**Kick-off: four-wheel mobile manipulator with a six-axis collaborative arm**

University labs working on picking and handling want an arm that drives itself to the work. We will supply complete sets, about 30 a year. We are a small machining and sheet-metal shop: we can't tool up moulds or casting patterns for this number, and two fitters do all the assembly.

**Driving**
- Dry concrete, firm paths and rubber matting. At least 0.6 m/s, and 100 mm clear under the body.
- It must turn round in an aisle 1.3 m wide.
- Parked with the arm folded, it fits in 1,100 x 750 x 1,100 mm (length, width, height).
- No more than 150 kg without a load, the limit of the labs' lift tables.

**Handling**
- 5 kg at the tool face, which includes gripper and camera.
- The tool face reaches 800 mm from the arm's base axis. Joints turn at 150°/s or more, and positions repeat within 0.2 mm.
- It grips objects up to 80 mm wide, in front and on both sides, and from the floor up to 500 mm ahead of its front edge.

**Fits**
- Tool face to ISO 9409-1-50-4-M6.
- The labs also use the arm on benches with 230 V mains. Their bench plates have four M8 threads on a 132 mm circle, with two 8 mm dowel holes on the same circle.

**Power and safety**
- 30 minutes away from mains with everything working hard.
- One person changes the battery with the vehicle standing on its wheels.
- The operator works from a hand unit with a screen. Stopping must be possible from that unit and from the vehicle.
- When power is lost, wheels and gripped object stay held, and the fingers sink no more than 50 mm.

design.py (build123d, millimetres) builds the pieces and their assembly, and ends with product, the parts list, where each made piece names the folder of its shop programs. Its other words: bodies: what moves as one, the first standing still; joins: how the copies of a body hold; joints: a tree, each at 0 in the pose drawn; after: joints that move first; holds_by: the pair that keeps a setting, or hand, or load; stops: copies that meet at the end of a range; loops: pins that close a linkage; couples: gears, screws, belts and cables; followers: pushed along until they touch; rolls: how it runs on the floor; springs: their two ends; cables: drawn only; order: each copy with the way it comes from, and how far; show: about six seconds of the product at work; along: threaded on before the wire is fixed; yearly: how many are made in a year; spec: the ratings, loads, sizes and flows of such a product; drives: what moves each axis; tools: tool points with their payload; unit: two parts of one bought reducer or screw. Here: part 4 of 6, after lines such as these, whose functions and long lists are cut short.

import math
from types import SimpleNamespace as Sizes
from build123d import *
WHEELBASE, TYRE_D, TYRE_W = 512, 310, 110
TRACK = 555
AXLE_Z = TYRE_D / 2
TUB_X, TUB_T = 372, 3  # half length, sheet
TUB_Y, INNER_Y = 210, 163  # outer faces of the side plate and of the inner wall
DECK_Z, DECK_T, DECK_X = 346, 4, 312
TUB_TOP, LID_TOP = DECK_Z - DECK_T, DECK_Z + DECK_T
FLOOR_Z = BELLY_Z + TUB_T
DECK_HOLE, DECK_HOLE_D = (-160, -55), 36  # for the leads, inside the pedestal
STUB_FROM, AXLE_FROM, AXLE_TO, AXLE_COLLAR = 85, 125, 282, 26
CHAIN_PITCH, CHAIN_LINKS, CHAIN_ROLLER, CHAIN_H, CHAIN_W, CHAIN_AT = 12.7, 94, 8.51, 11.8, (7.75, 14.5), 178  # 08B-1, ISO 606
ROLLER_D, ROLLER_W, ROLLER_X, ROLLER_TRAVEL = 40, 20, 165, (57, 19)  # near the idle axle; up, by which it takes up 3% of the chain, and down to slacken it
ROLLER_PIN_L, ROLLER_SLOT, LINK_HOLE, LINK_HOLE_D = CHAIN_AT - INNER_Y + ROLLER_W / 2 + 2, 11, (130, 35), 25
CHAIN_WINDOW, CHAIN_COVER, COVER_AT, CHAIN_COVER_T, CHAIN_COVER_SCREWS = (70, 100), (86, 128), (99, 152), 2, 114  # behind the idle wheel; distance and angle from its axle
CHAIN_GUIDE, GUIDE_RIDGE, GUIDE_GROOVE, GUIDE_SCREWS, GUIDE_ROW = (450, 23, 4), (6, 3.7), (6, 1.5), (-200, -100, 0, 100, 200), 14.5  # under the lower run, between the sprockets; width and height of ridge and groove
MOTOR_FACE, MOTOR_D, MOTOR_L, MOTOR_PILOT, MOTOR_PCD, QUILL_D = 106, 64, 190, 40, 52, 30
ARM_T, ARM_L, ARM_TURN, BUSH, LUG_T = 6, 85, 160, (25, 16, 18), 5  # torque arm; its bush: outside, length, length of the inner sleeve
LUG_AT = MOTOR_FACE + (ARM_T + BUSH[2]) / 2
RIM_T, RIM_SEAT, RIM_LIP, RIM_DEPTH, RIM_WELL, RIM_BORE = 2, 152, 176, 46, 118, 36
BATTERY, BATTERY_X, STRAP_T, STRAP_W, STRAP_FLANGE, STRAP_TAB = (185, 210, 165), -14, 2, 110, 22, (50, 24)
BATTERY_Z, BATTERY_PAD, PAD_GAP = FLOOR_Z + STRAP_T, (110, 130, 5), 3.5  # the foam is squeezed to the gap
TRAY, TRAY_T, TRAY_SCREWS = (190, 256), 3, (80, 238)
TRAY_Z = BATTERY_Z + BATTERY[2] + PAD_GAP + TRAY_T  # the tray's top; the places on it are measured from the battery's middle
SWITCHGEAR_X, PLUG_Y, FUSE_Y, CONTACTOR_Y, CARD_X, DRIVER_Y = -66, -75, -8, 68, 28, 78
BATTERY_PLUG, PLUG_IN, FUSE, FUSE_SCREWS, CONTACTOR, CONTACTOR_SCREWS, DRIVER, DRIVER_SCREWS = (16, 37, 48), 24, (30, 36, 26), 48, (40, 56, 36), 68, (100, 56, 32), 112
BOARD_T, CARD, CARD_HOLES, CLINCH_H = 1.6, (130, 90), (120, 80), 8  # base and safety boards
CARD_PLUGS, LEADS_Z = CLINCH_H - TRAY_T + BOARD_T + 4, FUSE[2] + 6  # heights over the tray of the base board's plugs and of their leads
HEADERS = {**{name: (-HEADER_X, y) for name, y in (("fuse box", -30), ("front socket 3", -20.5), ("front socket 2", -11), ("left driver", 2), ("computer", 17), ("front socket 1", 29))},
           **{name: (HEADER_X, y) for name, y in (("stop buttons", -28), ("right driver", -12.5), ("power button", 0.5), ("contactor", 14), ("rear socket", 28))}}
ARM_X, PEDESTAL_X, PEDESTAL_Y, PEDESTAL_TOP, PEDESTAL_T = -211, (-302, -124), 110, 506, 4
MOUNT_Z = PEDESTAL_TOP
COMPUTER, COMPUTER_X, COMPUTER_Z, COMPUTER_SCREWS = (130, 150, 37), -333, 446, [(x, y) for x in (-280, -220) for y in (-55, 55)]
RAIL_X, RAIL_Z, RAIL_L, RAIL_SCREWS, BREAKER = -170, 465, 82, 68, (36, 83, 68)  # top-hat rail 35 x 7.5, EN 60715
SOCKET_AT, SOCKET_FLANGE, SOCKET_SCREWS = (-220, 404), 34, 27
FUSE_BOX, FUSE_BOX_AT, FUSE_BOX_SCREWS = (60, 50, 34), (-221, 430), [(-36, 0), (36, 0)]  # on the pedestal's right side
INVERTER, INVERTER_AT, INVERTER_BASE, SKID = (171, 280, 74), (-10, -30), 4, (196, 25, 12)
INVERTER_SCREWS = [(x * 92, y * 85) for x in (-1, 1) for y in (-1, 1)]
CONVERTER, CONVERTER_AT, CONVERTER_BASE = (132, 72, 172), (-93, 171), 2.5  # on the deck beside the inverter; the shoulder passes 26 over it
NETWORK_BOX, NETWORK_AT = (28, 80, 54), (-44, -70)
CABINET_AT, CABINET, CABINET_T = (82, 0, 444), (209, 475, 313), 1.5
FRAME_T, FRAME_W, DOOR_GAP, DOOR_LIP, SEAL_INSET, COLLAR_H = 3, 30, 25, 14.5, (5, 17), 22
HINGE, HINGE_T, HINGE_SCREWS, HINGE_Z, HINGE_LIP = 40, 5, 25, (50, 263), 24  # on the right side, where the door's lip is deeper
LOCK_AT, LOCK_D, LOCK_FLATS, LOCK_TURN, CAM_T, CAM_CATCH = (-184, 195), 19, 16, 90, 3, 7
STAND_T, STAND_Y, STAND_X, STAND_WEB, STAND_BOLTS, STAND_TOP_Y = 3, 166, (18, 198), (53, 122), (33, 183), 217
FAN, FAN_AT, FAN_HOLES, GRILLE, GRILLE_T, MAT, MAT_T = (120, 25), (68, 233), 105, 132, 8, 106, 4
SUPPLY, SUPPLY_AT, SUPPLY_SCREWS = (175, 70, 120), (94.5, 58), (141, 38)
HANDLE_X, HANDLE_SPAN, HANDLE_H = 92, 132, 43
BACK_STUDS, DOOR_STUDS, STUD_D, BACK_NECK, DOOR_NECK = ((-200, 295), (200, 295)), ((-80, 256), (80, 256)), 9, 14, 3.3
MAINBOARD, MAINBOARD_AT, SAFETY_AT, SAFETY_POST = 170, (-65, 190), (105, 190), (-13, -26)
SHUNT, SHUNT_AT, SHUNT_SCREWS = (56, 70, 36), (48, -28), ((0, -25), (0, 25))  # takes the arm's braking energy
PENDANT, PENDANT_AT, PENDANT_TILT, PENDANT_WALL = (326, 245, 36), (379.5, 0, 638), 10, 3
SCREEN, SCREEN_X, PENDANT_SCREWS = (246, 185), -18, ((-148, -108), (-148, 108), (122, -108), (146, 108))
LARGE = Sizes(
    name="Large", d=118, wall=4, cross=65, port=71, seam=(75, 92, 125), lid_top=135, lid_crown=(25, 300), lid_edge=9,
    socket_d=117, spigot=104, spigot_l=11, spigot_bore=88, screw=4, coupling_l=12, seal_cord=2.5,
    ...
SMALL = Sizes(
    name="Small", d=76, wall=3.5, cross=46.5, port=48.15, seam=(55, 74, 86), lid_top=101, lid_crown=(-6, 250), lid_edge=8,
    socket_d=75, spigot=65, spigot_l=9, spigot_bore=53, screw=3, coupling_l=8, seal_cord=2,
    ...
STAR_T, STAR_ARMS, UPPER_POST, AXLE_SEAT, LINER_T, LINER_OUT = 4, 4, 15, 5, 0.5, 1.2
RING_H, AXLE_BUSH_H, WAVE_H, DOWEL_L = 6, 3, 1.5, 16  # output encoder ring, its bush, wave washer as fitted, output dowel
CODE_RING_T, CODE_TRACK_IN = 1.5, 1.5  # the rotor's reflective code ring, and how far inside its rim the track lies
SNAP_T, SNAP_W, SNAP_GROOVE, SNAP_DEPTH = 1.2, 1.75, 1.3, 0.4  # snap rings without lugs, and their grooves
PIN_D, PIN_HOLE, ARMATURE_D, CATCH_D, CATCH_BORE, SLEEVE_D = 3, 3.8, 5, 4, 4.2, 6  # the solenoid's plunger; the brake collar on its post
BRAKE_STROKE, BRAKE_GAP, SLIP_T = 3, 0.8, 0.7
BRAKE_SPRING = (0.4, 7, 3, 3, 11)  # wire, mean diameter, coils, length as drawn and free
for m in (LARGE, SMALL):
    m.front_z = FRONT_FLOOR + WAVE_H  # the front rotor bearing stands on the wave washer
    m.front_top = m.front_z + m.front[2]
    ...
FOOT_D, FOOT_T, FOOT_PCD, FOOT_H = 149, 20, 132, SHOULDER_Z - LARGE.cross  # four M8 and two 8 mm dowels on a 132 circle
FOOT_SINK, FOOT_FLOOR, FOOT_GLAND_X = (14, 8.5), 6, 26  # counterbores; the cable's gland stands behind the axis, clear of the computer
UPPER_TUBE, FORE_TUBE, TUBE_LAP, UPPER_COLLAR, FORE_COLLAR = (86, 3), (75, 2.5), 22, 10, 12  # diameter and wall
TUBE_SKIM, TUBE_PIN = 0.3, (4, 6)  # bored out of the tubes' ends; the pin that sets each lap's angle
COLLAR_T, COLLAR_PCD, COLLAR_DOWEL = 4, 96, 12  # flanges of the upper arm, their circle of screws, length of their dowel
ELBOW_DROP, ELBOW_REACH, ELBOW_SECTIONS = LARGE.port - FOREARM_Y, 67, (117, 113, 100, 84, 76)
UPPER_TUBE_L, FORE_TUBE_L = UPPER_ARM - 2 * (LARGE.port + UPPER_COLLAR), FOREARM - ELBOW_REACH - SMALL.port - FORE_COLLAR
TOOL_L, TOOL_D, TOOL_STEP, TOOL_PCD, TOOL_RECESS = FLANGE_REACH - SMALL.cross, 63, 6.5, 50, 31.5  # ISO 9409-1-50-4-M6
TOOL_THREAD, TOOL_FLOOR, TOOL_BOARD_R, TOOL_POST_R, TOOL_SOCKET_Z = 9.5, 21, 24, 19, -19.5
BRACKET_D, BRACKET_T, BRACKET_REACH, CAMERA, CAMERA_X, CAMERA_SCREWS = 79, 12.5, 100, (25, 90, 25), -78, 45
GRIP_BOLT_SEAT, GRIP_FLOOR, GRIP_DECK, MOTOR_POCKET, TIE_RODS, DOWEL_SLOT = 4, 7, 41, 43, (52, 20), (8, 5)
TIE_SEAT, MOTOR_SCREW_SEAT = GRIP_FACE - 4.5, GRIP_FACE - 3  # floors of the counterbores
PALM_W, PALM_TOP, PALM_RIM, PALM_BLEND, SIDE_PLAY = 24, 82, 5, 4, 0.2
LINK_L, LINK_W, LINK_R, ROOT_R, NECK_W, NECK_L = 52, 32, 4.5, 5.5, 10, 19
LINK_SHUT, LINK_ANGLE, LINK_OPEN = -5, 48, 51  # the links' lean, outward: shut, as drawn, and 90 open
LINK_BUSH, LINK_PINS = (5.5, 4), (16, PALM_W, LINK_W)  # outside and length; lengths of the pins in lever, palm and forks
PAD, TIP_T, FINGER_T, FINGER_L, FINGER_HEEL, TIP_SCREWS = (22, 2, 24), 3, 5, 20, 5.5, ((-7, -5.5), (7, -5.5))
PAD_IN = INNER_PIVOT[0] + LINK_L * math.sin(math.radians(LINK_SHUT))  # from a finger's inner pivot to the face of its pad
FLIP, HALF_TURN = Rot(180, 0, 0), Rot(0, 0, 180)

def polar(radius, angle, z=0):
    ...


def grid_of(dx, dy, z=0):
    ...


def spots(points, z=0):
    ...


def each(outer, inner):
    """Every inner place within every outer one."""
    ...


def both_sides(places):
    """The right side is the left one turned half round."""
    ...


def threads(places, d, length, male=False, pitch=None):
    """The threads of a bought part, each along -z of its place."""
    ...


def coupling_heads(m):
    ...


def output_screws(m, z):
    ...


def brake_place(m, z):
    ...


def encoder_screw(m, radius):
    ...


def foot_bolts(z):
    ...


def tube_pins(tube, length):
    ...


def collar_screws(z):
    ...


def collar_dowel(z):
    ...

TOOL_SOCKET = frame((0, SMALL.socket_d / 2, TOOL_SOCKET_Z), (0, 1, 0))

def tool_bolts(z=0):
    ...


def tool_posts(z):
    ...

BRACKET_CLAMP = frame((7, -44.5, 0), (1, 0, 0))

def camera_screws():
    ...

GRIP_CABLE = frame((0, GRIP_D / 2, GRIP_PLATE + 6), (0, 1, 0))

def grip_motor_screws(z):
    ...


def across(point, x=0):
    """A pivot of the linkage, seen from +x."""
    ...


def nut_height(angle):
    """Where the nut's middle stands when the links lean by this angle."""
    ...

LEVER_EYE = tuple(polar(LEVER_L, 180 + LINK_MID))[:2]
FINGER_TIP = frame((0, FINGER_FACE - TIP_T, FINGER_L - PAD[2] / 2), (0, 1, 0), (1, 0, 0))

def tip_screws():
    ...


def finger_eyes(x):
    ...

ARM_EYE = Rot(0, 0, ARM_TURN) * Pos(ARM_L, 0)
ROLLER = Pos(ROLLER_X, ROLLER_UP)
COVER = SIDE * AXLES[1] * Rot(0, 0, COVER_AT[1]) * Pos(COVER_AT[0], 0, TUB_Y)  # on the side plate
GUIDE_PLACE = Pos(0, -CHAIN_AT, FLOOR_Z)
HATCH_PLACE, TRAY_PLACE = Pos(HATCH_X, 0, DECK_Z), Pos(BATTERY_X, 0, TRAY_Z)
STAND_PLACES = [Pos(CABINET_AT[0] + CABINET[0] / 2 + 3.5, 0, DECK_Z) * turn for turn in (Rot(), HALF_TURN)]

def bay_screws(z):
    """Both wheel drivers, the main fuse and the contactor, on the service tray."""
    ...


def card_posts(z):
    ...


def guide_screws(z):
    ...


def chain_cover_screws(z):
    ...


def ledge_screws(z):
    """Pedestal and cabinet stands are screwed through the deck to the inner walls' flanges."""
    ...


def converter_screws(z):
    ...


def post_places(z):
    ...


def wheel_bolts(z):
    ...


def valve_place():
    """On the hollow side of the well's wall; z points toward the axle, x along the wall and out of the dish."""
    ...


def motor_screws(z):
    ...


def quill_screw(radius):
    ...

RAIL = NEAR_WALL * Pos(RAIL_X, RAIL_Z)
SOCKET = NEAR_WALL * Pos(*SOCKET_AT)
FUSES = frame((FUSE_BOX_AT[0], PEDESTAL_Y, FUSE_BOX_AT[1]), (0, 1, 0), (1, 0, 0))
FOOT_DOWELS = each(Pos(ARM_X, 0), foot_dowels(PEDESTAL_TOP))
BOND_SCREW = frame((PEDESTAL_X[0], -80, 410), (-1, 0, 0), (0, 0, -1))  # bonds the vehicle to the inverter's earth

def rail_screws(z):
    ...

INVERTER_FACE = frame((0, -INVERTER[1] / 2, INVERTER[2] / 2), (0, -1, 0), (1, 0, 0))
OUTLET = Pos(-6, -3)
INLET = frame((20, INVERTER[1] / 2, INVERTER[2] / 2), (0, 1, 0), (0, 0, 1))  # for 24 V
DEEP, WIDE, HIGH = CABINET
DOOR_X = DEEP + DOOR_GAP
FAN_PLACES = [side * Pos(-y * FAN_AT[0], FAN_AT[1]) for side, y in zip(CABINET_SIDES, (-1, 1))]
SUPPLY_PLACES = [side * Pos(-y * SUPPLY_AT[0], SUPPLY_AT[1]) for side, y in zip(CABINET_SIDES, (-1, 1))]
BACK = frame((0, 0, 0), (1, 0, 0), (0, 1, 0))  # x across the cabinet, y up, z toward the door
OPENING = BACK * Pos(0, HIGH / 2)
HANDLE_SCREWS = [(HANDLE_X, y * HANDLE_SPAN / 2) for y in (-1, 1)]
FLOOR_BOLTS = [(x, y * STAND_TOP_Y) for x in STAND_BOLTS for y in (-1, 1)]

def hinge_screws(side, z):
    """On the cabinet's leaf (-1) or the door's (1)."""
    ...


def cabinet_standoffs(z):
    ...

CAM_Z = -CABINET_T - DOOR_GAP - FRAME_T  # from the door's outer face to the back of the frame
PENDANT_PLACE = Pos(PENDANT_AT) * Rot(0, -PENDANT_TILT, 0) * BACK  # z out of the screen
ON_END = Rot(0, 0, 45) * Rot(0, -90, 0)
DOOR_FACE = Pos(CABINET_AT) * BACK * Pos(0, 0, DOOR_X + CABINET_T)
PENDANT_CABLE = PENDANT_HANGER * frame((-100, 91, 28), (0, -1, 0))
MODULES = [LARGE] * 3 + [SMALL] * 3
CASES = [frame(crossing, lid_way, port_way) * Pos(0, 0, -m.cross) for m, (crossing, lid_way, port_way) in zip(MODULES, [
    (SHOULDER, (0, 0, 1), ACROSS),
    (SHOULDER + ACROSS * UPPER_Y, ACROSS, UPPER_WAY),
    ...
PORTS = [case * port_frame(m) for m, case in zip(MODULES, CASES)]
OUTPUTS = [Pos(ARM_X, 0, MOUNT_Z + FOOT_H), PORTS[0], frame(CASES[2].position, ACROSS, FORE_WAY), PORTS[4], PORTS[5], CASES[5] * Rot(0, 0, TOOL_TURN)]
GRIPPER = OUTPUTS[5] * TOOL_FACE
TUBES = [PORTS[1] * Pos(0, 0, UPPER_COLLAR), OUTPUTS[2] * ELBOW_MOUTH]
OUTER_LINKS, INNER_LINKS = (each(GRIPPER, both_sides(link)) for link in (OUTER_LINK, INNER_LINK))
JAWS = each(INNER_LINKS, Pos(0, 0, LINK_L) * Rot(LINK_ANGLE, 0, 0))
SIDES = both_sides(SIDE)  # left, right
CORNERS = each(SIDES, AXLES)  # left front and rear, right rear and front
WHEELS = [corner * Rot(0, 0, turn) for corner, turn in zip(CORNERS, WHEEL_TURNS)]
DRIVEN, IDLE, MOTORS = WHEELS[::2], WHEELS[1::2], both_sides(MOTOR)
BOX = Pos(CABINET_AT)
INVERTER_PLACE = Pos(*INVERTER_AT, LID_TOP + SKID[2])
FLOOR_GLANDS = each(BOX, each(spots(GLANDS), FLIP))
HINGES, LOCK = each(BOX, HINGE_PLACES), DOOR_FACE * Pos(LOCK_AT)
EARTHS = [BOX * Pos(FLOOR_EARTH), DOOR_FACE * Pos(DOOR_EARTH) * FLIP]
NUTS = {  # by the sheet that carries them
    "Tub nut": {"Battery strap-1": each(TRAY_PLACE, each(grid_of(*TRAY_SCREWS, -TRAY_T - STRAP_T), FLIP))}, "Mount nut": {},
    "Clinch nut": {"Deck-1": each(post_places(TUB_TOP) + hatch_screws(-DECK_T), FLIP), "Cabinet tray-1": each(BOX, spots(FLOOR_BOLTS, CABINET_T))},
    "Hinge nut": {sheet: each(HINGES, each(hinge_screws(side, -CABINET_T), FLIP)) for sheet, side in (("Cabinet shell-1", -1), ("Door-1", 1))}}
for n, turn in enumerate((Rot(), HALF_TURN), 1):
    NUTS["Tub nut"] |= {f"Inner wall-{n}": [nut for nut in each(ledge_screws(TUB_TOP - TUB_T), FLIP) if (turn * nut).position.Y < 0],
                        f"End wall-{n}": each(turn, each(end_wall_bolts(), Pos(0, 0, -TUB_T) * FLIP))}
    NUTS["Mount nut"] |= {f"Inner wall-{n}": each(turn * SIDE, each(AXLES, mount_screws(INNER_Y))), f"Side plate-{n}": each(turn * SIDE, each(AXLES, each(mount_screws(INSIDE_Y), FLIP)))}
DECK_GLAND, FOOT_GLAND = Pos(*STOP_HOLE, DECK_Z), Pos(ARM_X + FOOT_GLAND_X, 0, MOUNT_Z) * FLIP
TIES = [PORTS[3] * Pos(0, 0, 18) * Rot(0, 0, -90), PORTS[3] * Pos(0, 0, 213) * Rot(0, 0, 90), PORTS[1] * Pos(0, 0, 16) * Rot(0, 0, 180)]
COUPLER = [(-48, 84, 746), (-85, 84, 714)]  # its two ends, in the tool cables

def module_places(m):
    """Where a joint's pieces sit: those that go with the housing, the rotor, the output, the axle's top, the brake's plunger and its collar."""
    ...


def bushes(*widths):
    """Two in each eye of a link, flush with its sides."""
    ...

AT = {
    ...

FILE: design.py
    "Wheel bolt": each(WHEELS, wheel_bolts(TRACK / 2 + RIM_T)), "Rim plug": each(WHEELS, Pos(0, 0, TRACK / 2) * FLIP * valve_place()),
    "Chain": SIDES, "Tension roller": each(SIDES, ROLLER * Pos(0, 0, CHAIN_AT - ROLLER_W / 2)), "Roller pin": each(SIDES, ROLLER * Pos(0, 0, INNER_Y)),
    "Roller screw": each(SIDES, ROLLER * Pos(0, 0, INNER_Y - TUB_T) * FLIP), "Roller nut": each(SIDES, ROLLER * Pos(0, 0, INNER_Y + ROLLER_PIN_L)),
    "Chain guide": both_sides(GUIDE_PLACE), "Guide screw": both_sides(each(GUIDE_PLACE, guide_screws(CHAIN_GUIDE[2]))),
    "Chain cover": both_sides(COVER), "Chain cover screw": both_sides(each(COVER, chain_cover_screws(CHAIN_COVER_T))),
    "Gearmotor": MOTORS, "Gearmotor shaft": DRIVEN, "Gearmotor set screw": each(DRIVEN, quill_screw(QUILL_D / 2)), "Torque arm": MOTORS, "Motor screw": each(MOTORS, motor_screws(ARM_T)),
    "Torque bush": each(MOTORS, ARM_EYE * Pos(0, 0, ARM_T / 2)), "Torque lug": each(CORNERS[::2], Pos(0, 0, LUG_AT)),
    "Torque screw": each(CORNERS[::2], ARM_EYE * Pos(0, 0, LUG_AT - BUSH[2]) * FLIP), "Torque nut": each(CORNERS[::2], ARM_EYE * Pos(0, 0, LUG_AT + LUG_T)),

    # power and control
    "Battery": [Pos(BATTERY_X, 0, BATTERY_Z)], "Battery strap": [Pos(BATTERY_X, 0, BATTERY_Z)], "Battery pad": [TRAY_PLACE * Pos(0, 0, -TRAY_T - BATTERY_PAD[2])],
    "Battery plug": [Pos(BATTERY_X + SWITCHGEAR_X, PLUG_Y, BATTERY_Z + BATTERY[2] - PLUG_IN)], "Service tray": [TRAY_PLACE], "Tray screw": each(TRAY_PLACE, grid_of(*TRAY_SCREWS)),
    "Wheel driver": each(TRAY_PLACE, spots([(CARD_X, -DRIVER_Y), (CARD_X, DRIVER_Y)])), "Main fuse": [TRAY_PLACE * Pos(SWITCHGEAR_X, FUSE_Y)], "Contactor": [TRAY_PLACE * Pos(SWITCHGEAR_X, CONTACTOR_Y)],
    "Bay screw": each(TRAY_PLACE, bay_screws(2)), "Base board": [TRAY_PLACE * Pos(CARD_X, 0, CLINCH_H - TRAY_T)],
    "Board standoff": each(TRAY_PLACE, card_posts(-TRAY_T)) + each(BOX, cabinet_standoffs(0)),
    "Board screw": each(TRAY_PLACE, card_posts(CLINCH_H + BOARD_T - TRAY_T)) + each(BOX, cabinet_standoffs(CLINCH_H + BOARD_T)),
    # deck
    "Pedestal": [Pos()], "Pedestal front": [Pos()], "Shelf": [Pos()], "Weld nut": each(Pos(ARM_X, 0), each(foot_bolts(PEDESTAL_TOP - PEDESTAL_T), FLIP)),
    "Pedestal screw": ledge_screws(DECK_Z + PEDESTAL_T)[:4], "Computer": [Pos()], "Computer screw": each(spots(COMPUTER_SCREWS, COMPUTER_Z - PEDESTAL_T), FLIP),
    "Bonding screw": [BOND_SCREW], "Bonding terminal": [BOND_SCREW * Pos(0, 0, -PEDESTAL_T) * FLIP], "Bonding nut": [BOND_SCREW * Pos(0, 0, -PEDESTAL_T - 0.8) * FLIP],
    "Top hat rail": [RAIL], "Rail screw": each(RAIL, rail_screws(1)), "Breaker": [RAIL], "Breaker lever": [RAIL], "End stop": each(RAIL, spots([(-22, 0), (22, 0)])),
    "Flange socket": [SOCKET], "Socket screw": each(SOCKET, grid_of(SOCKET_SCREWS, SOCKET_SCREWS, 2)), "Fuse box": [FUSES], "Fuse box screw": each(FUSES, spots(FUSE_BOX_SCREWS, 2)),
    "Skid": each(Pos(*INVERTER_AT, LID_TOP), spots([(0, y) for x, y in INVERTER_SCREWS if x > 0])), "Inverter": [INVERTER_PLACE], "Inverter screw": each(INVERTER_PLACE, spots(INVERTER_SCREWS, INVERTER_BASE)),
    "Mains plug": [INVERTER_PLACE * INVERTER_FACE * OUTLET], "Inverter plug": [INVERTER_PLACE * INLET * Pos(0, 0, -PLUG_IN)],
    "Converter": [Pos(*CONVERTER_AT, DECK_Z)], "Converter screw": converter_screws(DECK_Z + CONVERTER_BASE),
    "Network switch": [Pos(*NETWORK_AT, LID_TOP + SKID[2] + INVERTER[2])],
    # cabinet and pendant
    "Cabinet stand": STAND_PLACES, "Stand screw": ledge_screws(DECK_Z + STAND_T)[4:], "Cabinet post": post_places(DECK_Z), "Post screw": post_places(CABINET_AT[2]),
    "Cabinet shell": [BOX], "Cabinet tray": [BOX], "Floor screw": each(BOX, each(spots(FLOOR_BOLTS, -STAND_T), FLIP)), "Door frame": [BOX * OPENING * Pos(0, 0, DEEP - FRAME_T)],
    "Door seal": [BOX * OPENING * Pos(0, 0, DEEP)], "Door collar": each(BOX * OPENING, both_sides(Pos(0, 0, DEEP))), "Door": [BOX * OPENING * Pos(0, 0, DOOR_X)],
    "Cabinet leaf": HINGES, "Door leaf": HINGES, "Hinge screw": [at for side in (-1, 1) for at in each(HINGES, hinge_screws(side, HINGE_T))],
    "Lock case": [LOCK], "Lock barrel": [LOCK], "Lock cam": [LOCK], "Lock nut": [LOCK * Pos(0, 0, -CABINET_T) * FLIP], "Lock screw": [LOCK * Pos(0, 0, CAM_Z - CAM_T) * FLIP],
    "Back stud": each(BOX * BACK, each(spots(BACK_STUDS), FLIP)), "Door stud": each(DOOR_FACE, spots(DOOR_STUDS)),
    "Stud screw": each(BOX * BACK, spots(BACK_STUDS, CABINET_T)) + each(DOOR_FACE, each(spots(DOOR_STUDS, -CABINET_T), FLIP)),
    "Handle": [BOX * Pos(HANDLE_X, 0, HIGH)], "Handle screw": each(BOX, each(spots(HANDLE_SCREWS, HIGH - CABINET_T), FLIP)),
    "Grille": each(BOX, FAN_PLACES), "Filter mat": each(BOX, FAN_PLACES), "Fan frame": [BOX * FAN_PLACES[0] * Pos(0, 0, -CABINET_T) * FLIP], "Fan rotor": [BOX * FAN_PLACES[0] * Pos(0, 0, -CABINET_T) * FLIP],
    "Fan screw": each(BOX * FAN_PLACES[0] * FLIP, grid_of(FAN_HOLES, FAN_HOLES, CABINET_T + FAN[1])), "Grille screw": each(BOX * FAN_PLACES[1] * FLIP, grid_of(FAN_HOLES, FAN_HOLES, CABINET_T)),
    "Arm supply": [BOX * SUPPLY_PLACES[0] * Pos(0, 0, -CABINET_T)], "Logic supply": [BOX * SUPPLY_PLACES[1] * Pos(0, 0, -CABINET_T)], "Supply screw": each(BOX, each(SUPPLY_PLACES, grid_of(*SUPPLY_SCREWS))),
    "Grille insert": each(BOX, each(FAN_PLACES, each(grid_of(FAN_HOLES, FAN_HOLES), FLIP))), "Shunt regulator": [BOX * Pos(*SHUNT_AT, CABINET_T)], "Shunt screw": each(BOX * Pos(SHUNT_AT), each(spots(SHUNT_SCREWS), FLIP)),
    "Earth stud": EARTHS, "Earth terminal": each(EARTHS, Pos(0, 0, CABINET_T) * HALF_TURN), "Earth nut": each(EARTHS, Pos(0, 0, CABINET_T + 0.8)),
    "Mainboard": [BOX * BACK * Pos(*MAINBOARD_AT, CLINCH_H)], "Safety board": [BOX * BACK * Pos(*SAFETY_AT, CLINCH_H)],
    "Gland": [*FLOOR_GLANDS[:4], *FLOOR_GLANDS[5:], DECK_GLAND, FOOT_GLAND], "Stop socket": FLOOR_GLANDS[4:5],
    "Gland nut": each(FLOOR_GLANDS, Pos(0, 0, -CABINET_T) * FLIP) + [DECK_GLAND * Pos(0, 0, -DECK_T) * FLIP, FOOT_GLAND * Pos(0, 0, -FOOT_FLOOR) * FLIP],
    "Pendant front": [PENDANT_PLACE * ON_END.inverse()], "Pendant back": [PENDANT_PLACE * ON_END.inverse()], "Touch screen": [PENDANT_PLACE * Pos(SCREEN_X, 0, -PENDANT_WALL) * FLIP],
    "Pendant screw": each(PENDANT_PLACE, each(spots(PENDANT_SCREWS, -PENDANT[2]), FLIP)), "Pendant gland": [PENDANT_PLACE * PENDANT_CABLE],
    # arm
    "Foot": OUTPUTS[:1], "Foot screw": each(Pos(ARM_X, 0), foot_bolts(MOUNT_Z + FOOT_T - FOOT_SINK[1])), "Foot dowel": each(FOOT_DOWELS, Pos(0, 0, -PEDESTAL_T)),
    "Upper collar": PORTS[1:3], "Upper collar screw": each(PORTS[1:3], coupling_heads(LARGE)), "Upper tube": TUBES[:1],
    "Port ring": PORTS[1:3], "Port dowel": each(PORTS[1:3], collar_dowel(COLLAR_T - COLLAR_DOWEL)), "Port screw": each(PORTS[1:3], collar_screws(COLLAR_T)),
    "Upper slide ring": each(PORTS[1:3], Pos(0, 0, -LARGE.slide_w)),
    "Tube pin": each(each(TUBES[0], tube_pins(UPPER_TUBE, UPPER_TUBE_L)) + each(TUBES[1], tube_pins(FORE_TUBE, FORE_TUBE_L)), Pos(0, 0, -TUBE_PIN[1] - 0.1)),
    "Elbow": OUTPUTS[2:3], "Forearm tube": TUBES[1:], "Forearm collar": PORTS[3:4], "Forearm collar screw": each(PORTS[3], coupling_heads(SMALL)),
    "Forearm band": PORTS[3:4], "Forearm slide ring": [PORTS[3] * Pos(0, 0, -SMALL.slide_w)], "Forearm tie": TIES[:2], "Upper arm tie": TIES[2:],
    "Tool flange": OUTPUTS[5:], "Tool socket": [OUTPUTS[5] * TOOL_SOCKET], "Tool standoff": each(OUTPUTS[5], tool_posts(-TOOL_FLOOR)), "Tool board": [OUTPUTS[5] * Pos(0, 0, 5 - TOOL_FLOOR)],
    "Tool board screw": each(OUTPUTS[5], tool_posts(5 + BOARD_T - TOOL_FLOOR)), "Tool plug": [OUTPUTS[5] * Pos(0, 0, 5 + BOARD_T - TOOL_FLOOR)],
    # camera and gripper
    "Camera bracket": [GRIPPER], "Clamp screw": [GRIPPER * BRACKET_CLAMP], "Clamp nut": [GRIPPER * BRACKET_CLAMP * Pos(0, 0, -14) * FLIP],
    "Camera": [GRIPPER * Pos(CAMERA_X, 0, 9 - TOOL_STEP)], "Camera screw": each(GRIPPER, camera_screws()),
    "Gripper plate": [GRIPPER], "Gripper dowel": [GRIPPER * Pos(TOOL_PCD / 2, 0, -6)], "Gripper screw": each(GRIPPER, tool_bolts(GRIP_BOLT_SEAT)), "Gripper shell": [GRIPPER], "Gripper grommet": [GRIPPER * GRIP_CABLE],
    "Gripper body": [GRIPPER], "Tie screw": each(GRIPPER, grid_of(*TIE_RODS, TIE_SEAT)), "Gripper nut": [GRIPPER * Pos(0, 0, nut_height(LINK_ANGLE))],
    "Gripper motor": [GRIPPER * Pos(0, 0, GRIP_DECK)], "Gripper lead screw": [GRIPPER * Pos(0, 0, GRIP_DECK)], "Gripper motor screw": each(GRIPPER, grip_motor_screws(MOTOR_SCREW_SEAT)),
    "Outer link": OUTER_LINKS, "Inner link": INNER_LINKS, "Finger": JAWS, "Lever pin": each(OUTER_LINKS, across(LEVER_EYE, -LINK_PINS[0] / 2)),
    "Root pin": each(OUTER_LINKS, across((0, 0), -PALM_W / 2)), "Link pin": each(INNER_LINKS, across((0, 0), -LINK_W / 2)) + each(JAWS, finger_eyes(-LINK_W / 2)),
    "Link bush": each(OUTER_LINKS, bushes(NECK_W, LINK_W)) + each(INNER_LINKS, bushes(LINK_W, LINK_W)),
    "Finger tip": each(JAWS, FINGER_TIP), "Tip screw": each(JAWS, tip_screws()), "Finger pad": each(JAWS, Pos(0, PAD[1] / 2 - PAD_IN, FINGER_L - PAD[2])),
}
for m, span in ((LARGE, slice(0, 3)), (SMALL, slice(3, 6))):
    for group, frames in zip(module_places(m), (CASES, CASES, OUTPUTS, CASES, CASES, CASES)):
        AT |= {f"{m.name} {piece}": each(frames[span], places) for piece, places in group.items()}


def placed(name, piece):
    return [at * piece for at in AT[name]]


# ---------------------------------------------------------------- Names, steps and cables for the product
AXES = ["base", "shoulder", "elbow", "wrist 1", "wrist 2", "wrist 3"]
LINKS = ["chassis", "shoulder link", "upper arm", "forearm", "first wrist", "second wrist", "hand"]
CASE_LINKS = [LINKS[k] for k in (1, 2, 2, 3, 4, 5)]
OUTPUT_LINKS = [LINKS[k] for k in (0, 1, 3, 4, 5, 6)]
WHEEL_NAMES = ["left front wheel", "left rear wheel", "right rear wheel", "right front wheel"]
WHEEL_MOTOR = "brushless servo motor 64 mm, 24 V 350 W, geared 64 to 1, 47 rpm, 60 N m, 90 N m peak, with keyed hollow output 20, encoder and power-off brake"
WHEEL_BEARING = "two-bolt flange unit with a self-aligning 204 insert, greased for life, shaft 20, bolts 90 apart"
TENSIONER = "chain tension roller 40 x 20 on needle bearings, with a hollow pin for M10"
POWER_PLUG = "two-pole keyed power plug with grip, 120 A"
DOOR_HINGE, DOOR_LOCK = "die-cast hinge 40 x 40, opens 180 degrees, countersunk for M4", "quarter-turn key lock M19 x 1, grip 29.5, with stops and detent"
GRIP_DRIVE = "NEMA 17 hybrid stepper motor 42 x 42 x 33, 1.4 A a phase, with a Tr6 x 1 lead screw 35 long as its shaft, 470 N"
LINK_PIN = "hardened dowel pin 4 m6 x {}, steel, ISO 8734"
X, Y, Z = Vector(1, 0, 0), Vector(0, 1, 0), Vector(0, 0, 1)


def made(folder, material, finish, **more):
    return {"folder": folder, "material": material, "finish": finish, **more}


def bought(what, finish, material, grams, **more):
    return {"bought": what, "finish": finish, "material": material, "grams": grams, **more}


def standoff(length, stud):
    return bought(f"male-female hexagon standoff M3 x {length} + {stud}", "brass", "brass", round(0.2 * length + 0.3, 1),
                  threads=threads(Pos(), 3, stud, True) + threads(Pos(0, 0, length), 3, min(length - 1, 8)))


def module_pieces(m, size, torque, slip, preload, motor, plug, bearings, grams):
    name = lambda piece: f"{m.name.lower()}_{piece}"
    gear, rear, front = f"strain wave reducer, hat type {size}, 101 to 1, {torque[0]} N m mean, {torque[1]} N m peak, {torque[2]} N m momentary, with crossed-roller output bearing", *({"bought": f"BEARING {b}"} for b in bearings)
    brake = f"tubular push solenoid {m.brake[2]} x {m.brake[3]}, 72 ohm, 48 V for 50 ms, then 2 W, stroke {BRAKE_STROKE}, with {PIN_D} mm rod"
    pieces = {
        "housing": made(name("housing"), "aluminium 6061-T6", "#7d7f83 paint"), "lid": made(name("lid"), "PA12", "#a5c6de plastic"),
        "output flange": made(name("output_flange"), "aluminium 6061-T6", "aluminium"), "rear flange": made(name("rear_flange"), "aluminium 6061-T6", "aluminium"),
        "rotor shaft": made(name("rotor_shaft"), "steel C45", "steel"), "hollow axle": made(name("hollow_axle"), "aluminium 6061-T6", "aluminium"),
        "brake star": made(name("brake_star"), "stainless steel 304", "stainless steel"), "joint board": made(name("joint_board"), "FR4", "green"),
        "brake collar": made(name("brake_collar"), "stainless steel 420", "stainless steel"), "seal plate": made(name("seal_plate"), "aluminium 6061-T6", "aluminium"),
        "band": made(name("band"), "rubber EPDM", "black rubber"), "slide ring": made(name("slide_ring"), "acetal (POM)", "#a9abae plastic", flexible=True),
        "gear case": bought(gear, "grey steel", "alloy steel", grams[0]), "wave generator": bought(gear, "bright steel", "alloy steel", grams[1]),
        "gear output": bought(gear, "bright steel", "bearing steel", grams[2], threads=threads(output_screws(m, m.gear_z[0]), m.screw, 10)),
        "stator": bought(motor, "copper", "laminated silicon steel and copper", grams[3]), "rotor": bought(motor, "nickel", "steel ring with neodymium magnets", grams[4]),
        "rear bearing": rear, "rear bearing inner": rear, "front bearing": front, "front bearing inner": front,  # both with rubber seals; the front one closes the grease room round the axle
        "bore ring": bought(f"snap ring without lugs for a {m.rear[1]} bore, {SNAP_T} thick", "blackened steel", "spring steel", round(0.046 * m.rear[1], 1), flexible=True),
        "shaft ring": bought(f"snap ring without lugs for a {m.rear[0]} shaft, {SNAP_T} thick", "blackened steel", "spring steel", round(0.05 * m.rear[0], 1), flexible=True),
        "shaft seal": bought("rotary shaft seal {} x {} x {}, springless, for grease, NBR".format(*m.lip_seal), "black rubber", "rubber NBR", round(0.11 * m.lip_seal[0], 1)),
        "brake post": bought(f"hardened dowel pin {CATCH_D} m6 x {m.catch_l}, steel, ISO 8734", "ground steel", "hardened steel, 60 HRC", round(0.1 * m.catch_l, 1)),
        "brake solenoid": bought(brake, "zinc steel", "steel", m.brake[2]), "brake pin": bought(brake, "steel", "steel", 3),
        "brake spring": bought("compression spring, wire {}, mean diameter {}, {} coils, free length {}".format(*BRAKE_SPRING[:3], BRAKE_SPRING[4]), "stainless steel", "spring steel", 0.06),
        "tolerance ring": bought(f"tolerance ring {m.star[0]} x {STAR_T - 1}, slips at {slip} N m", "stainless steel", "spring steel", 0.5, flexible=True),
        "axle liner": bought(f"polyamide insulating sleeve {m.axle[0] - 2 * m.axle[1]:g} x {LINER_T}, {m.axle_top + 2 * LINER_OUT:.0f} long", "white plastic", "PA6", round(0.12 * m.axle[0], 1)),
        "rotor encoder ring": bought(f"reflective encoder ring, bore {m.star[0]}, 212 lines an inch on a {m.star[1] - 2 * CODE_TRACK_IN:g} circle", "stainless steel", "stainless steel", grams[5]),
        "encoder set screw": {"bought": "ISO4026 M3x4"},
        "output encoder ring": bought(f"magnetic encoder ring, absolute, bore {m.axle[0]}, hub tapped M3", "black", "steel", grams[6], threads=threads(encoder_screw(m, m.ring_d / 2), 3, (m.ring_d - m.axle[0]) / 2)),
        "axle bush": bought(f"self-lubricating polyamide bearing sleeve {m.axle_d} x {m.axle_d + 2} x {AXLE_BUSH_H}", "#d9c96a plastic", "PA6", 0.2),
        "wave washer": bought(f"wave spring washer for a {m.front[1]} bearing seat, free height 3, {WAVE_H} as fitted, {preload} N", "blackened steel", "spring steel", round(0.014 * m.front[1], 1), flexible=True),
        "plug": bought(f"keyed plug with board header, 3 mm pitch, {plug}", "white plastic", "PA6", 2),
        "lid seal": bought("self-adhesive foam strip 2 x 2", "black foam", "foam", 1),
        "output seal": {"bought": f"ORING {m.seal_bore}x{m.seal_cord}"}, "output dowel": {"bought": f"ISO2338 {m.screw}x{DOWEL_L}"},
        "lower standoff": standoff(m.post_l, m.rear_t + 5), "upper standoff": standoff(UPPER_POST, 6), "lid screw": {"bought": "ISO7380 M3x8"},
        "gear screw": {"bought": f"ISO4762 M{m.screw}x{m.gear_l}"}, "output screw": {"bought": f"ISO4762 M{m.screw}x16"}, "coupling screw": {"bought": f"ISO10642 M{m.screw}x{m.coupling_l}"},
    }
    return {f"{m.name} {piece}": entry for piece, entry in pieces.items()}


def every(*names):
    return [f"{name}-{k + 1}" for name in names for k in range(len(AT[name]))]


def share(k, of, *names):
    """The copies that belong to the k-th of so many like units."""
    return [copy for name in names for copy in every(name)[k * len(AT[name]) // of:(k + 1) * len(AT[name]) // of]]


def in_joint(k, *pieces):
    return share(k % 3, 3, *(f"{MODULES[k].name} {piece}" for piece in pieces))


def way_of(place):
    return place.z_axis.direction


def put(copies, way=None, travel=0, **more):
    step = {"put": [copies] if isinstance(copies, str) else copies, **more}
    return step if way is None else {**step, "from": way, "travel": travel}


def fit(copies, travel=40, sign=1, then=()):
    """Steps that bring each copy in along its own axis, after any further moves; parallel ones go in together."""
    steps = {}
    for copy in copies:
        name, _, number = copy.rpartition("-")
        steps.setdefault(tuple(round(sign * v, 5) + 0 for v in way_of(AT[name][int(number) - 1])), []).append(copy)
    return [put(same, path=[Vector(way) * travel, *then]) if then else put(same, way, travel) for way, same in steps.items()]


def group(name, steps, way=None, travel=0, **more):
    """Built aside, then put in as one."""
    return [{"group": name, "steps": steps}, put(f"@{name}", way, travel, **more)]


def nuts_of(sheet):
    """The weld nuts or the self-clinching nuts on a sheet."""
    return [copy for name, sheets in NUTS.items() for copy, at in zip(every(name), AT[name]) if any(at is place for place in sheets.get(sheet, []))]


def with_nuts(sheet, way=None, travel=0):
    return group(f"{sheet.lower()} with nuts", [put(sheet), *fit(nuts_of(sheet), 10)], way, travel)


def joint_steps(k):
    """One joint module, built on the bench. The rear bearing is locked in its flange and pressed on the rotor shaft by its inner ring; the output flange slides over the front one."""
    up, part, axis = way_of(CASES[k]), lambda *pieces: in_joint(k, *pieces), AXES[k]
    flange = [put(part("rear flange")), put(part("brake post"), up, 20), put(part("rear bearing", "rear bearing inner"), -up, 20), put(part("bore ring"), in_place="opened")]
    return [
        put(part("housing")), put(part("stator"), -up, 90),
        *group(f"{axis} rotor", [put(part("rotor shaft")), put(part("rotor"), -up, 70), *group(f"{axis} rear flange", flange, up, 30), put(part("shaft ring"), in_place="opened")], up, 130),
        *fit(part("lower standoff"), 80), *group(f"{axis} seal", [put(part("seal plate")), put(part("shaft seal"), -up, 10)], -up, 60),
        put(part("gear case", "gear output", "wave generator"), -up, 60), *fit(part("gear screw"), 70), put(part("front bearing", "front bearing inner"), -up, 30),
        *group(f"{axis} output", [put(part("output flange")), put(part("output dowel"), up, 20), put(part("wave washer"), up, 20), put(part("hollow axle"), up, 30), put(part("axle liner"), up, 120),
                                  put(part("output seal"), in_place="opened")], -up, 130),
        *fit(part("output screw")), put(part("band"), -up, 30), put(part("brake spring"), up, 60), put(part("brake collar"), up, 60),
        put(part("tolerance ring"), in_place="opened"), put(part("brake star"), up, 60), put(part("rotor encoder ring"), up, 60),
        *group(f"{axis} board", [put(part("joint board")), put(part("axle bush"), up, 10), put(part("brake solenoid", "brake pin"), up, 40), *fit(part("plug"), 20)], up, 70),
        *fit(part("upper standoff"), 60), *group(f"{axis} encoder", [put(part("output encoder ring")), *fit(part("encoder set screw"), 10)], up, 50)]


def spring_end(k, high):
    return (CASES[k] * brake_place(MODULES[k], MODULES[k].flange_top + high)).position


def coupled(k, travel=20, then=()):
    odd, *others = in_joint(k, "coupling screw")
    return [*fit([odd], travel, then=then), *fit(others, 20), put(in_joint(k, "slide ring"), in_place="opened")]


def port_steps(n):
    """The ring in the shoulder's or the elbow's port."""
    part = lambda name: share(n, 2, name)
    return [*group(f"port ring {n + 1}", [put(part("Port ring")), *fit(part("Port dowel"), 15)], way_of(PORTS[n + 1]), 20), *fit(part("Upper collar screw"), 20), put(part("Upper slide ring"), in_place="opened")]


def flange_steps(n):
    """The screws of an upper arm flange come in from the side and go down along the tube."""
    radial = lambda at: (at.position - (PORTS[n + 1] * Pos(0, 0, COLLAR_T)).position).normalized()
    return [put(screw, path=[way_of(at) * 20, radial(at) * 25]) for screw, at in zip(share(n, 2, "Port screw"), each(PORTS[n + 1], collar_screws(COLLAR_T)))]


def joint_joins(k):
    pairs = [("stator", "housing", "glue"), ("rotor", "rotor shaft", "glue"), ("wave generator", "rotor shaft", "glue"), ("rear bearing inner", "rotor shaft", "press"),
             ("front bearing inner", "rotor shaft", "press"), ("rotor encoder ring", "rotor shaft", "glue"), ("hollow axle", "output flange", "press"), ("output dowel", "output flange", "press"),
             ("axle liner", "hollow axle", "glue"), ("tolerance ring", "rotor shaft", "press"), ("brake star", "tolerance ring", "press"), ("brake post", "rear flange", "press"), ("shaft seal", "seal plate", "press"),
             ("brake solenoid", "joint board", "glue"), ("axle bush", "joint board", "glue"), ("plug", "joint board", "solder"), ("lid seal", "housing", "glue")]
    return [[a, *in_joint(k, second), how] for first, second, how in pairs for a in in_joint(k, first)]


def axle_of(c):
    return share(c // 2, 2, "Idle axle" if c % 2 else "Axle")


def axle_steps(c):
    """The axle goes in from outside with its sprocket on; all of its seats are slip fits."""
    out, up, part, (axle,) = way_of(CORNERS[c]), WHEELS[c].y_axis.direction, lambda *names: share(c, 4, *names), axle_of(c)
    bearing = lambda n, *names: share(n, 8, *(names or ("Wheel bearing", "Wheel bearing inner")))
    over_the_tub = [-out * 30, X * math.copysign(70, -CORNERS[c].position.X), Z * 250]
    return [put(bearing(c), path=[-out * 30, *over_the_tub[1:]]), *fit(bearing(c, "Mount screw"), 50, then=over_the_tub[1:]),
            *group(f"axle {c + 1}", [put(axle), put(part("Sprocket key"), up, 20), put(part("Sprocket"), -out, 130), *fit(part("Sprocket set screw"), 15)], out, 130),
            put(bearing(c + 4), out, 80), *fit(bearing(c + 4, "Mount screw")), *fit(bearing(c + 4, "Bearing set screw"), 15),
            put(part("Hub key"), up, 20), put(part("Hub"), out, 70), *fit(part("Hub washer")), *fit(part("Hub screw")), *fit(bearing(c, "Bearing set screw"), 10, then=over_the_tub)]


def wheel_steps(c):
    out, part = way_of(CORNERS[c]), lambda *names: share(c, 4, *names)
    inner, outer = part("Rim half")
    steps = [put(inner), put(outer, out, 20), *fit(part("Rim plug"), 10), put(part("Inner tube"), in_place="opened"), put(part("Tyre"), in_place="opened")]
    return [*group(f"wheel {c + 1}", steps, out, 90), *fit(part("Wheel bolt"))]


def drive_steps(s):
    """One side's chain, joined and tensioned through the side plate's window, and its gearmotor."""
    out, back, part = way_of(SIDES[s]), SIDES[s].x_axis.direction, lambda *names: share(s, 2, *names)
    arm = group(f"torque arm {s + 1}", [put(part("Torque arm")), *fit(part("Torque bush"), 20)], out, 30)
    return [put(part("Tension roller", "Roller pin"), Z, 200), *fit(part("Roller screw"), 90, then=[Z * 180]), put(part("Chain"), in_place="opened"), *fit(part("Roller nut"), 150),
            *fit(part("Chain cover"), 20, then=[Z * 200]), *fit(part("Chain cover screw")), put(part("Stub key"), DRIVEN[s].y_axis.direction, 20),
            *group(f"drive {s + 1}", [put(part("Gearmotor", "Gearmotor shaft")), *arm, *fit(part("Motor screw"))], path=[-out * (AXLE_FROM - STUB_FROM + 1), Z * 45, back * 90, Z * 220]),
            *fit(part("Gearmotor set screw"), 10), *fit(part("Torque screw"), 45, then=[Z * 60, back * 110, Z * 150]), *fit(part("Torque nut"), 18, then=[Z * 75, -out * 50, back * 110, Z * 150])]


def finger_steps(j):
    """Each link gets its bushes on the bench. The pins go in from the side, the lever's through its window in the palm."""
    part, (inner_pin, outer_pin), out = lambda *names: share(j, 2, *names), share(j + 1, 3, "Link pin"), JAWS[j].y_axis.direction
    link = lambda name, n, way: group(f"{name.lower()} {j + 1}", [put(part(name)), *fit(share(n, 4, "Link bush"), 10)], way, 40)
    finger = [put(part("Finger")), put(part("Finger tip"), -out, 10), *fit(part("Tip screw"), 15), put(part("Finger pad"), -out, 10)]
    return [*link("Outer link", j, out), *fit(part("Root pin", "Lever pin"), 30), *link("Inner link", j + 2, way_of(INNER_LINKS[j])), *fit([f"Link pin-{j + 1}"]),
            *group(f"finger {j + 1}", finger, way_of(INNER_LINKS[j]), 30), *fit([inner_pin, outer_pin])]


def cable(d, finish, *legs):
    """Each leg is a body and points on it; a point may bring its direction, or takes it from its neighbours."""
    points = [(body, *(p if isinstance(p, list) else [Vector(p), None])) for body, leg in legs for p in leg]
    ahead = lambda k: points[min(k + 1, len(points) - 1)][1] - points[max(k - 1, 0)][1]
    return {"d": d, "finish": finish, "through": [[body, list(at), list((ahead(k) if way is None else way).normalized())] for k, (body, at, way) in enumerate(points)]}


def via(place, at, way):
    """A point and a direction, given in a piece's own coordinates."""
    point = (place * Pos(at)).position
    return [point, (place * Pos(Vector(at) + Vector(way))).position - point]


def lead(d, finish, *points):
    return cable(d, finish, ("chassis", points))


def toward(at, way):
    return [Vector(at), Vector(way)]


def reverse(legs):
    return [(body, [[at, -way] for at, way in points[::-1]]) for body, points in legs[::-1]]


def over_the_board(m, at, lane, start, end):
    """Up out of a plug, along a radius and down again through the board, with bends of three diameters."""
    y, z, bend = lane * m.wire, m.board_top + m.plug[2], math.copysign(3 * m.wire, end - start)
    crests = [start + bend, end - bend] if abs(end - start) > 2 * abs(bend) + 2 else [(start + end) / 2]
    return [via(at, (start, y, z), Z), *[via(at, (r, y, z + abs(bend)), X * bend) for r in crests], via(at, (end, y, z), -Z), via(at, (end, y, m.board_z), -Z)]


def down_the_axle(k, lane):
    """From a joint's board over its top and out through the hollow axle."""
    r, turn = MODULES[k].axle_plug
    return [(CASE_LINKS[k], over_the_board(MODULES[k], CASES[k] * Rot(0, 0, turn), lane, r, 0))]


def out_of_the_port(k, lane):
    """From a joint's board through its notch, round the motor's barrel and out of the port."""
    m = MODULES[k]
    (r, turn), y, bend = m.port_plug, lane * m.wire, m.port - m.d / 2 - 3.5
    return [(CASE_LINKS[k], [*over_the_board(m, CASES[k] * Rot(0, 0, turn), lane, r, m.notch[1] + 5),
                             via(CASES[k], (m.port - bend, y, m.cross + bend), -Z), via(CASES[k], (m.port, y, m.cross), X)])]


def arm_wires(lane, finish):
    """48 V, ground or the bus pair, from board to board."""
    y, large, small = lane * SMALL.wire, LARGE.wire, SMALL.wire
    elbow = [("forearm", [via(OUTPUTS[2], (0, y, -5), -Z), via(OUTPUTS[2], (ELBOW_REACH - 10, y, -ELBOW_DROP), X)])]
    return [cable(large, finish, *down_the_axle(0, lane), ("chassis", [via(OUTPUTS[0], (0, y, 0), -Z), via(OUTPUTS[0], (FOOT_GLAND_X / 2, y, -9), X), via(OUTPUTS[0], (FOOT_GLAND_X, y, -20), -Z), via(OUTPUTS[0], (FOOT_GLAND_X, y, -FOOT_H), -Z)])),
            cable(large, finish, *out_of_the_port(0, lane), *reverse(down_the_axle(1, lane))),
            cable(large, finish, *out_of_the_port(1, lane), *reverse(out_of_the_port(2, -lane))),
            cable(small, finish, *down_the_axle(2, lane), *elbow, *reverse(out_of_the_port(3, lane))),
            cable(small, finish, *out_of_the_port(4, lane), *reverse(down_the_axle(3, lane))),
            cable(small, finish, *out_of_the_port(5, lane), *reverse(down_the_axle(4, lane))),
            cable(small, finish, *down_the_axle(5, lane), ("hand", [via(OUTPUTS[5], (0, y, 0), -Z), via(OUTPUTS[5], (0, y, 12 + BOARD_T - TOOL_FLOOR), -Z)]))]


def phase_lead(k, lane):
    """From the plug on top of the board, round its edge and through the rear flange to the stator."""
    m = MODULES[k]
    at, r = CASES[k] * Rot(0, 0, m.leads[1]), m.leads[0]
    below = [via(at, (r, lane * m.wire, z), -Z) for z in (m.floor, m.stack_top + m.coil)]
    return cable(m.wire, "#d9a521 plastic", (CASE_LINKS[k], [*over_the_board(m, at, lane, r, m.board_r - 0.6 * m.wire), *below]))

def tool_cable(lane, start, loop, end):
    """Outside the arm, through the three ties and down to the deck, with a slack loop at the wrist and service loops at the elbow and at the base.
    The elbow's loop stands out to the left, and the base's lies over the inverter."""
    tied = lambda n, tube, way: via(TIES[n], (tube[0] / 2 + 5, lane * 2.2, 0), way)
    behind = [via(PORTS[3] * Pos(0, 0, z) * Rot(0, 0, turn), (FORE_TUBE[0] / 2 + 7, lane * 2.2, 0), (0, -0.8, 1)) for z, turn in ((70, -130), (115, 180), (160, 130))]
    beside = lambda *points: [Vector(p) + Vector(2.5, 0, -2) * lane for p in points]
    return cable(4, "black rubber", ("hand", start), ("forearm", [*loop, tied(0, FORE_TUBE, Z), *behind, tied(1, FORE_TUBE, Z), *beside((-42, -8, 870), (-28, -70, 856), (-19, -132, 840))]),
                 ("upper arm", [*beside((-16, -156, 814), (-18, -132, 790), (-22, -50, 778), (-28, 40, 768), (-36, 74, 757), *COUPLER, (-122, 85, 696)), tied(2, UPPER_TUBE, (0.4, 0, -1))]),
                 ("chassis", [*beside((-146, 68, 655), (-126, 54, 616), (-100, 44, 552), (-94, 56, 524), (-66, 96, 512), (-36, 110, 502), (-20, 84, 494), (-48, 58, 488), (-108, 48, 484)), toward((-150, 36 + 5 * lane, 472), -X), *end]))


def spare_coil():
    """The pendant's spare cable, coiled under the cabinet."""
    return [Vector(282, -62, 420) + polar(60, -90 - 45 * k, -1.3 * k) for k in range(1, 42)]


def through_deck(dx, dy, way):
    return toward((DECK_HOLE[0] + dx, DECK_HOLE[1] + dy, TUB_TOP), way)


def into_gland(k):
    return [via(FLOOR_GLANDS[k], (0, 0, z), -Z) for z in (20, -11)]


def at_breaker(pole, end, out, sign):
    """A point before one of the breaker's four terminals."""
    return via(RAIL, (pole * BREAKER[0] / 4, end * (BREAKER[1] / 2 - 3 + out), 28), (0, sign * end, 0))


def at_fuse_box(y, z, sign, x=FUSE_BOX_AT[0] + FUSE_BOX[0] / 2):
    """Its leads run back in two rows, between pedestal and converter."""
    return toward((x, y, z), sign * X)


def on_tray(x, y, z, way):
    return via(TRAY_PLACE, (x, y, z), way)


def slack(side, y, sign=1):
    """A bight before (-1) or behind the battery, by which the service tray lifts out onto the deck; sign -1 runs toward the tray."""
    x = BATTERY_X + side * TRAY[0] / 2
    points = [((x, y, TRAY_Z + 12), side * X), ((x + side * 28, y, TRAY_Z - 20), -Z), ((x + side * 28, y, FLOOR_Z + 60), -Z), ((x + side * 56, y, FLOOR_Z + 32), side * X), ((x + side * 84, y, FLOOR_Z + 70), Z)]
    return [toward(at, way * sign) for at, way in points[::sign]]


def power_leads():
    """24 V, from the battery to all that it feeds."""
    red, black, side, face = "red plastic", "black plastic", CONVERTER_AT[0] + CONVERTER[0] / 2, CONVERTER_AT[1] - CONVERTER[1] / 2
    pole = lambda plug, y, sign=1: via(AT[plug][0], (0, y, BATTERY_PLUG[2]), Z * sign)
    fuse, contactor, driver, inner = SWITCHGEAR_X - FUSE[0] / 2, SWITCHGEAR_X - CONTACTOR[0] / 2, CARD_X - DRIVER[0] / 2, DRIVER_Y - DRIVER[1] / 2
    return [
        lead(6, red, pole("Battery plug", 9), on_tray(SWITCHGEAR_X, -44, 38, Y), on_tray(SWITCHGEAR_X, -18, FUSE[2], Y - Z)),
        lead(6, red, on_tray(fuse, FUSE_Y, 12, -X), *slack(-1, FUSE_Y), through_deck(0, -9, Z), (-142, -70, 376), toward((-112, -105, 374), -Y), (-136, -165, 374), (-152, -212, 364), (-142, -226, 336), (-112, -226, 334),
             (-100, -218, 362), (-135, -185, 385), at_breaker(1, -1, 16, -1), at_breaker(1, -1, 0, -1)),
        lead(6, black, pole("Battery plug", -9), on_tray(-86, -84, 36, -X), *slack(-1, -84)[1:], through_deck(-8, 0, Z), (-145, -58, 388), toward((-112, -100, 386), -Y),
             toward((-150, -138, 384), -X), at_breaker(-1, -1, 16, -1), at_breaker(-1, -1, 0, -1)),
        lead(6, red, at_breaker(1, 1, 0, 1), at_breaker(1, 1, 12, 1), toward((-140, -138, 533), X), (-106, -132, 512), (-94, -110, 468), toward((-90, -40, 446), Y), toward((-94, 92, 444), Y),
             at_fuse_box(128, 446, -1, -130), at_fuse_box(128, 446, -1)),
        lead(6, black, at_breaker(-1, 1, 0, 1), at_breaker(-1, 1, 12, 1), toward((-156, -128, 533), X), (-116, -116, 512), (-104, -80, 466), toward((-102, -20, 445), Y), toward((-104, 88, 443), Y),
             at_fuse_box(118, 446, -1, -134), at_fuse_box(118, 446, -1)),
        *[lead(7.6, "yellow plastic", at_breaker(pole, end, 0, 1), at_breaker(pole, end, 15, 1)) for pole in (-1, 1) for end in (-1, 1)],
        *[lead(6, colour, at_fuse_box(y, 437, 1), at_fuse_box(y, 437, 1, -26), toward((x, 156, 437), Y), toward((x, 175, 418), -Z), toward((x, 156, 399), -Y), pole("Inverter plug", d, -1))
          for colour, x, y, d in ((red, 19, 118, 9), (black, 1, 128, -9))],
        *[lead(4, colour, at_fuse_box(y, 428, 1), at_fuse_box(y, 428, 1, x - 30), toward((x, y + 8, 470), Z), toward((side - 6, face + pin, 504), -X)) for colour, x, y, pin in ((red, 14, 118, 14), (black, -2, 128, 30))],
        lead(6, red, at_fuse_box(128, 410, 1), at_fuse_box(128, 404, 1, -134), toward((-104, 94, 388), -Y), (-135, -10, 384), through_deck(8, 0, -Z), *slack(-1, CONTACTOR_Y, -1), on_tray(contactor, CONTACTOR_Y, 12, X)),
        lead(6, black, at_fuse_box(118, 410, 1), at_fuse_box(118, 396, 1, -134), toward((-111, 94, 376), -Y), (-146, 0, 378), through_deck(0, 9, -Z), *slack(-1, 101, -1), on_tray(driver, 101, 12, X)),
        lead(6, red, on_tray(contactor + CONTACTOR[0], CONTACTOR_Y, 12, X), on_tray(driver, CONTACTOR_Y, 12, X)),
        *[lead(6, colour, on_tray(x, inner, 25, -Y), on_tray(x, -inner, 25, -Y)) for colour, x in ((red, -14), (black, -4))],
        *[lead(9, "orange plastic", on_tray(CARD_X + s * DRIVER[0] / 2, s * 100, 12, s * X), *slack(s, s * 100), toward((s * 222, s * 30, 258), (s * 0.5, -s, 0)), toward((s * WHEELBASE / 2, s * (MOTOR_FACE - 133), AXLE_Z + 38), -Z))
          for s in (-1, 1)],
        lead(5, red, via(SOCKET, (-4, 0, -16), -Z), (-205, -55, 392), through_deck(-7, -7, -Z), *slack(-1, -19, -1), on_tray(fuse, -19, 12, X)),
        lead(5, black, via(SOCKET, (4, 0, -16), -Z), (-192, -66, 388), through_deck(7, -7, -Z), *slack(-1, -75, -1)[:-1], on_tray(-86, -76, 35, X), pole("Battery plug", -3, -1)),
        lead(4, black, toward((side - 60, face, 470), -Y), (-104, 96, 466), toward((-160, 64, 458), -X), toward((COMPUTER_X + COMPUTER[0], 64, 458), -X)),
        lead(3, black, toward((side - 20, face, 460), -Y), (-48, 40, 456), toward((-50, -30, 450), -Y))]


def header(name):
    x, y = HEADERS[name]
    return on_tray(CARD_X + x, y, CARD_PLUGS, Z)


def from_the_board(name, lane, sign=1):
    """Up from one of the base board's headers, off the tray's nearer end and through its bight; sign -1 runs toward the board."""
    x, y = HEADERS[name]
    side = 1 if x > 0 else -1
    over_the_fuse = [on_tray(CARD_X + x - 16, y, LEADS_Z, -X)] if side < 0 else []
    points = [header(name), *over_the_fuse, on_tray(side * (TRAY[0] / 2 + 10), lane, LEADS_Z, side * X), *slack(side, lane)[1:]]
    return [[at, way * sign] for at, way in points[::sign]]
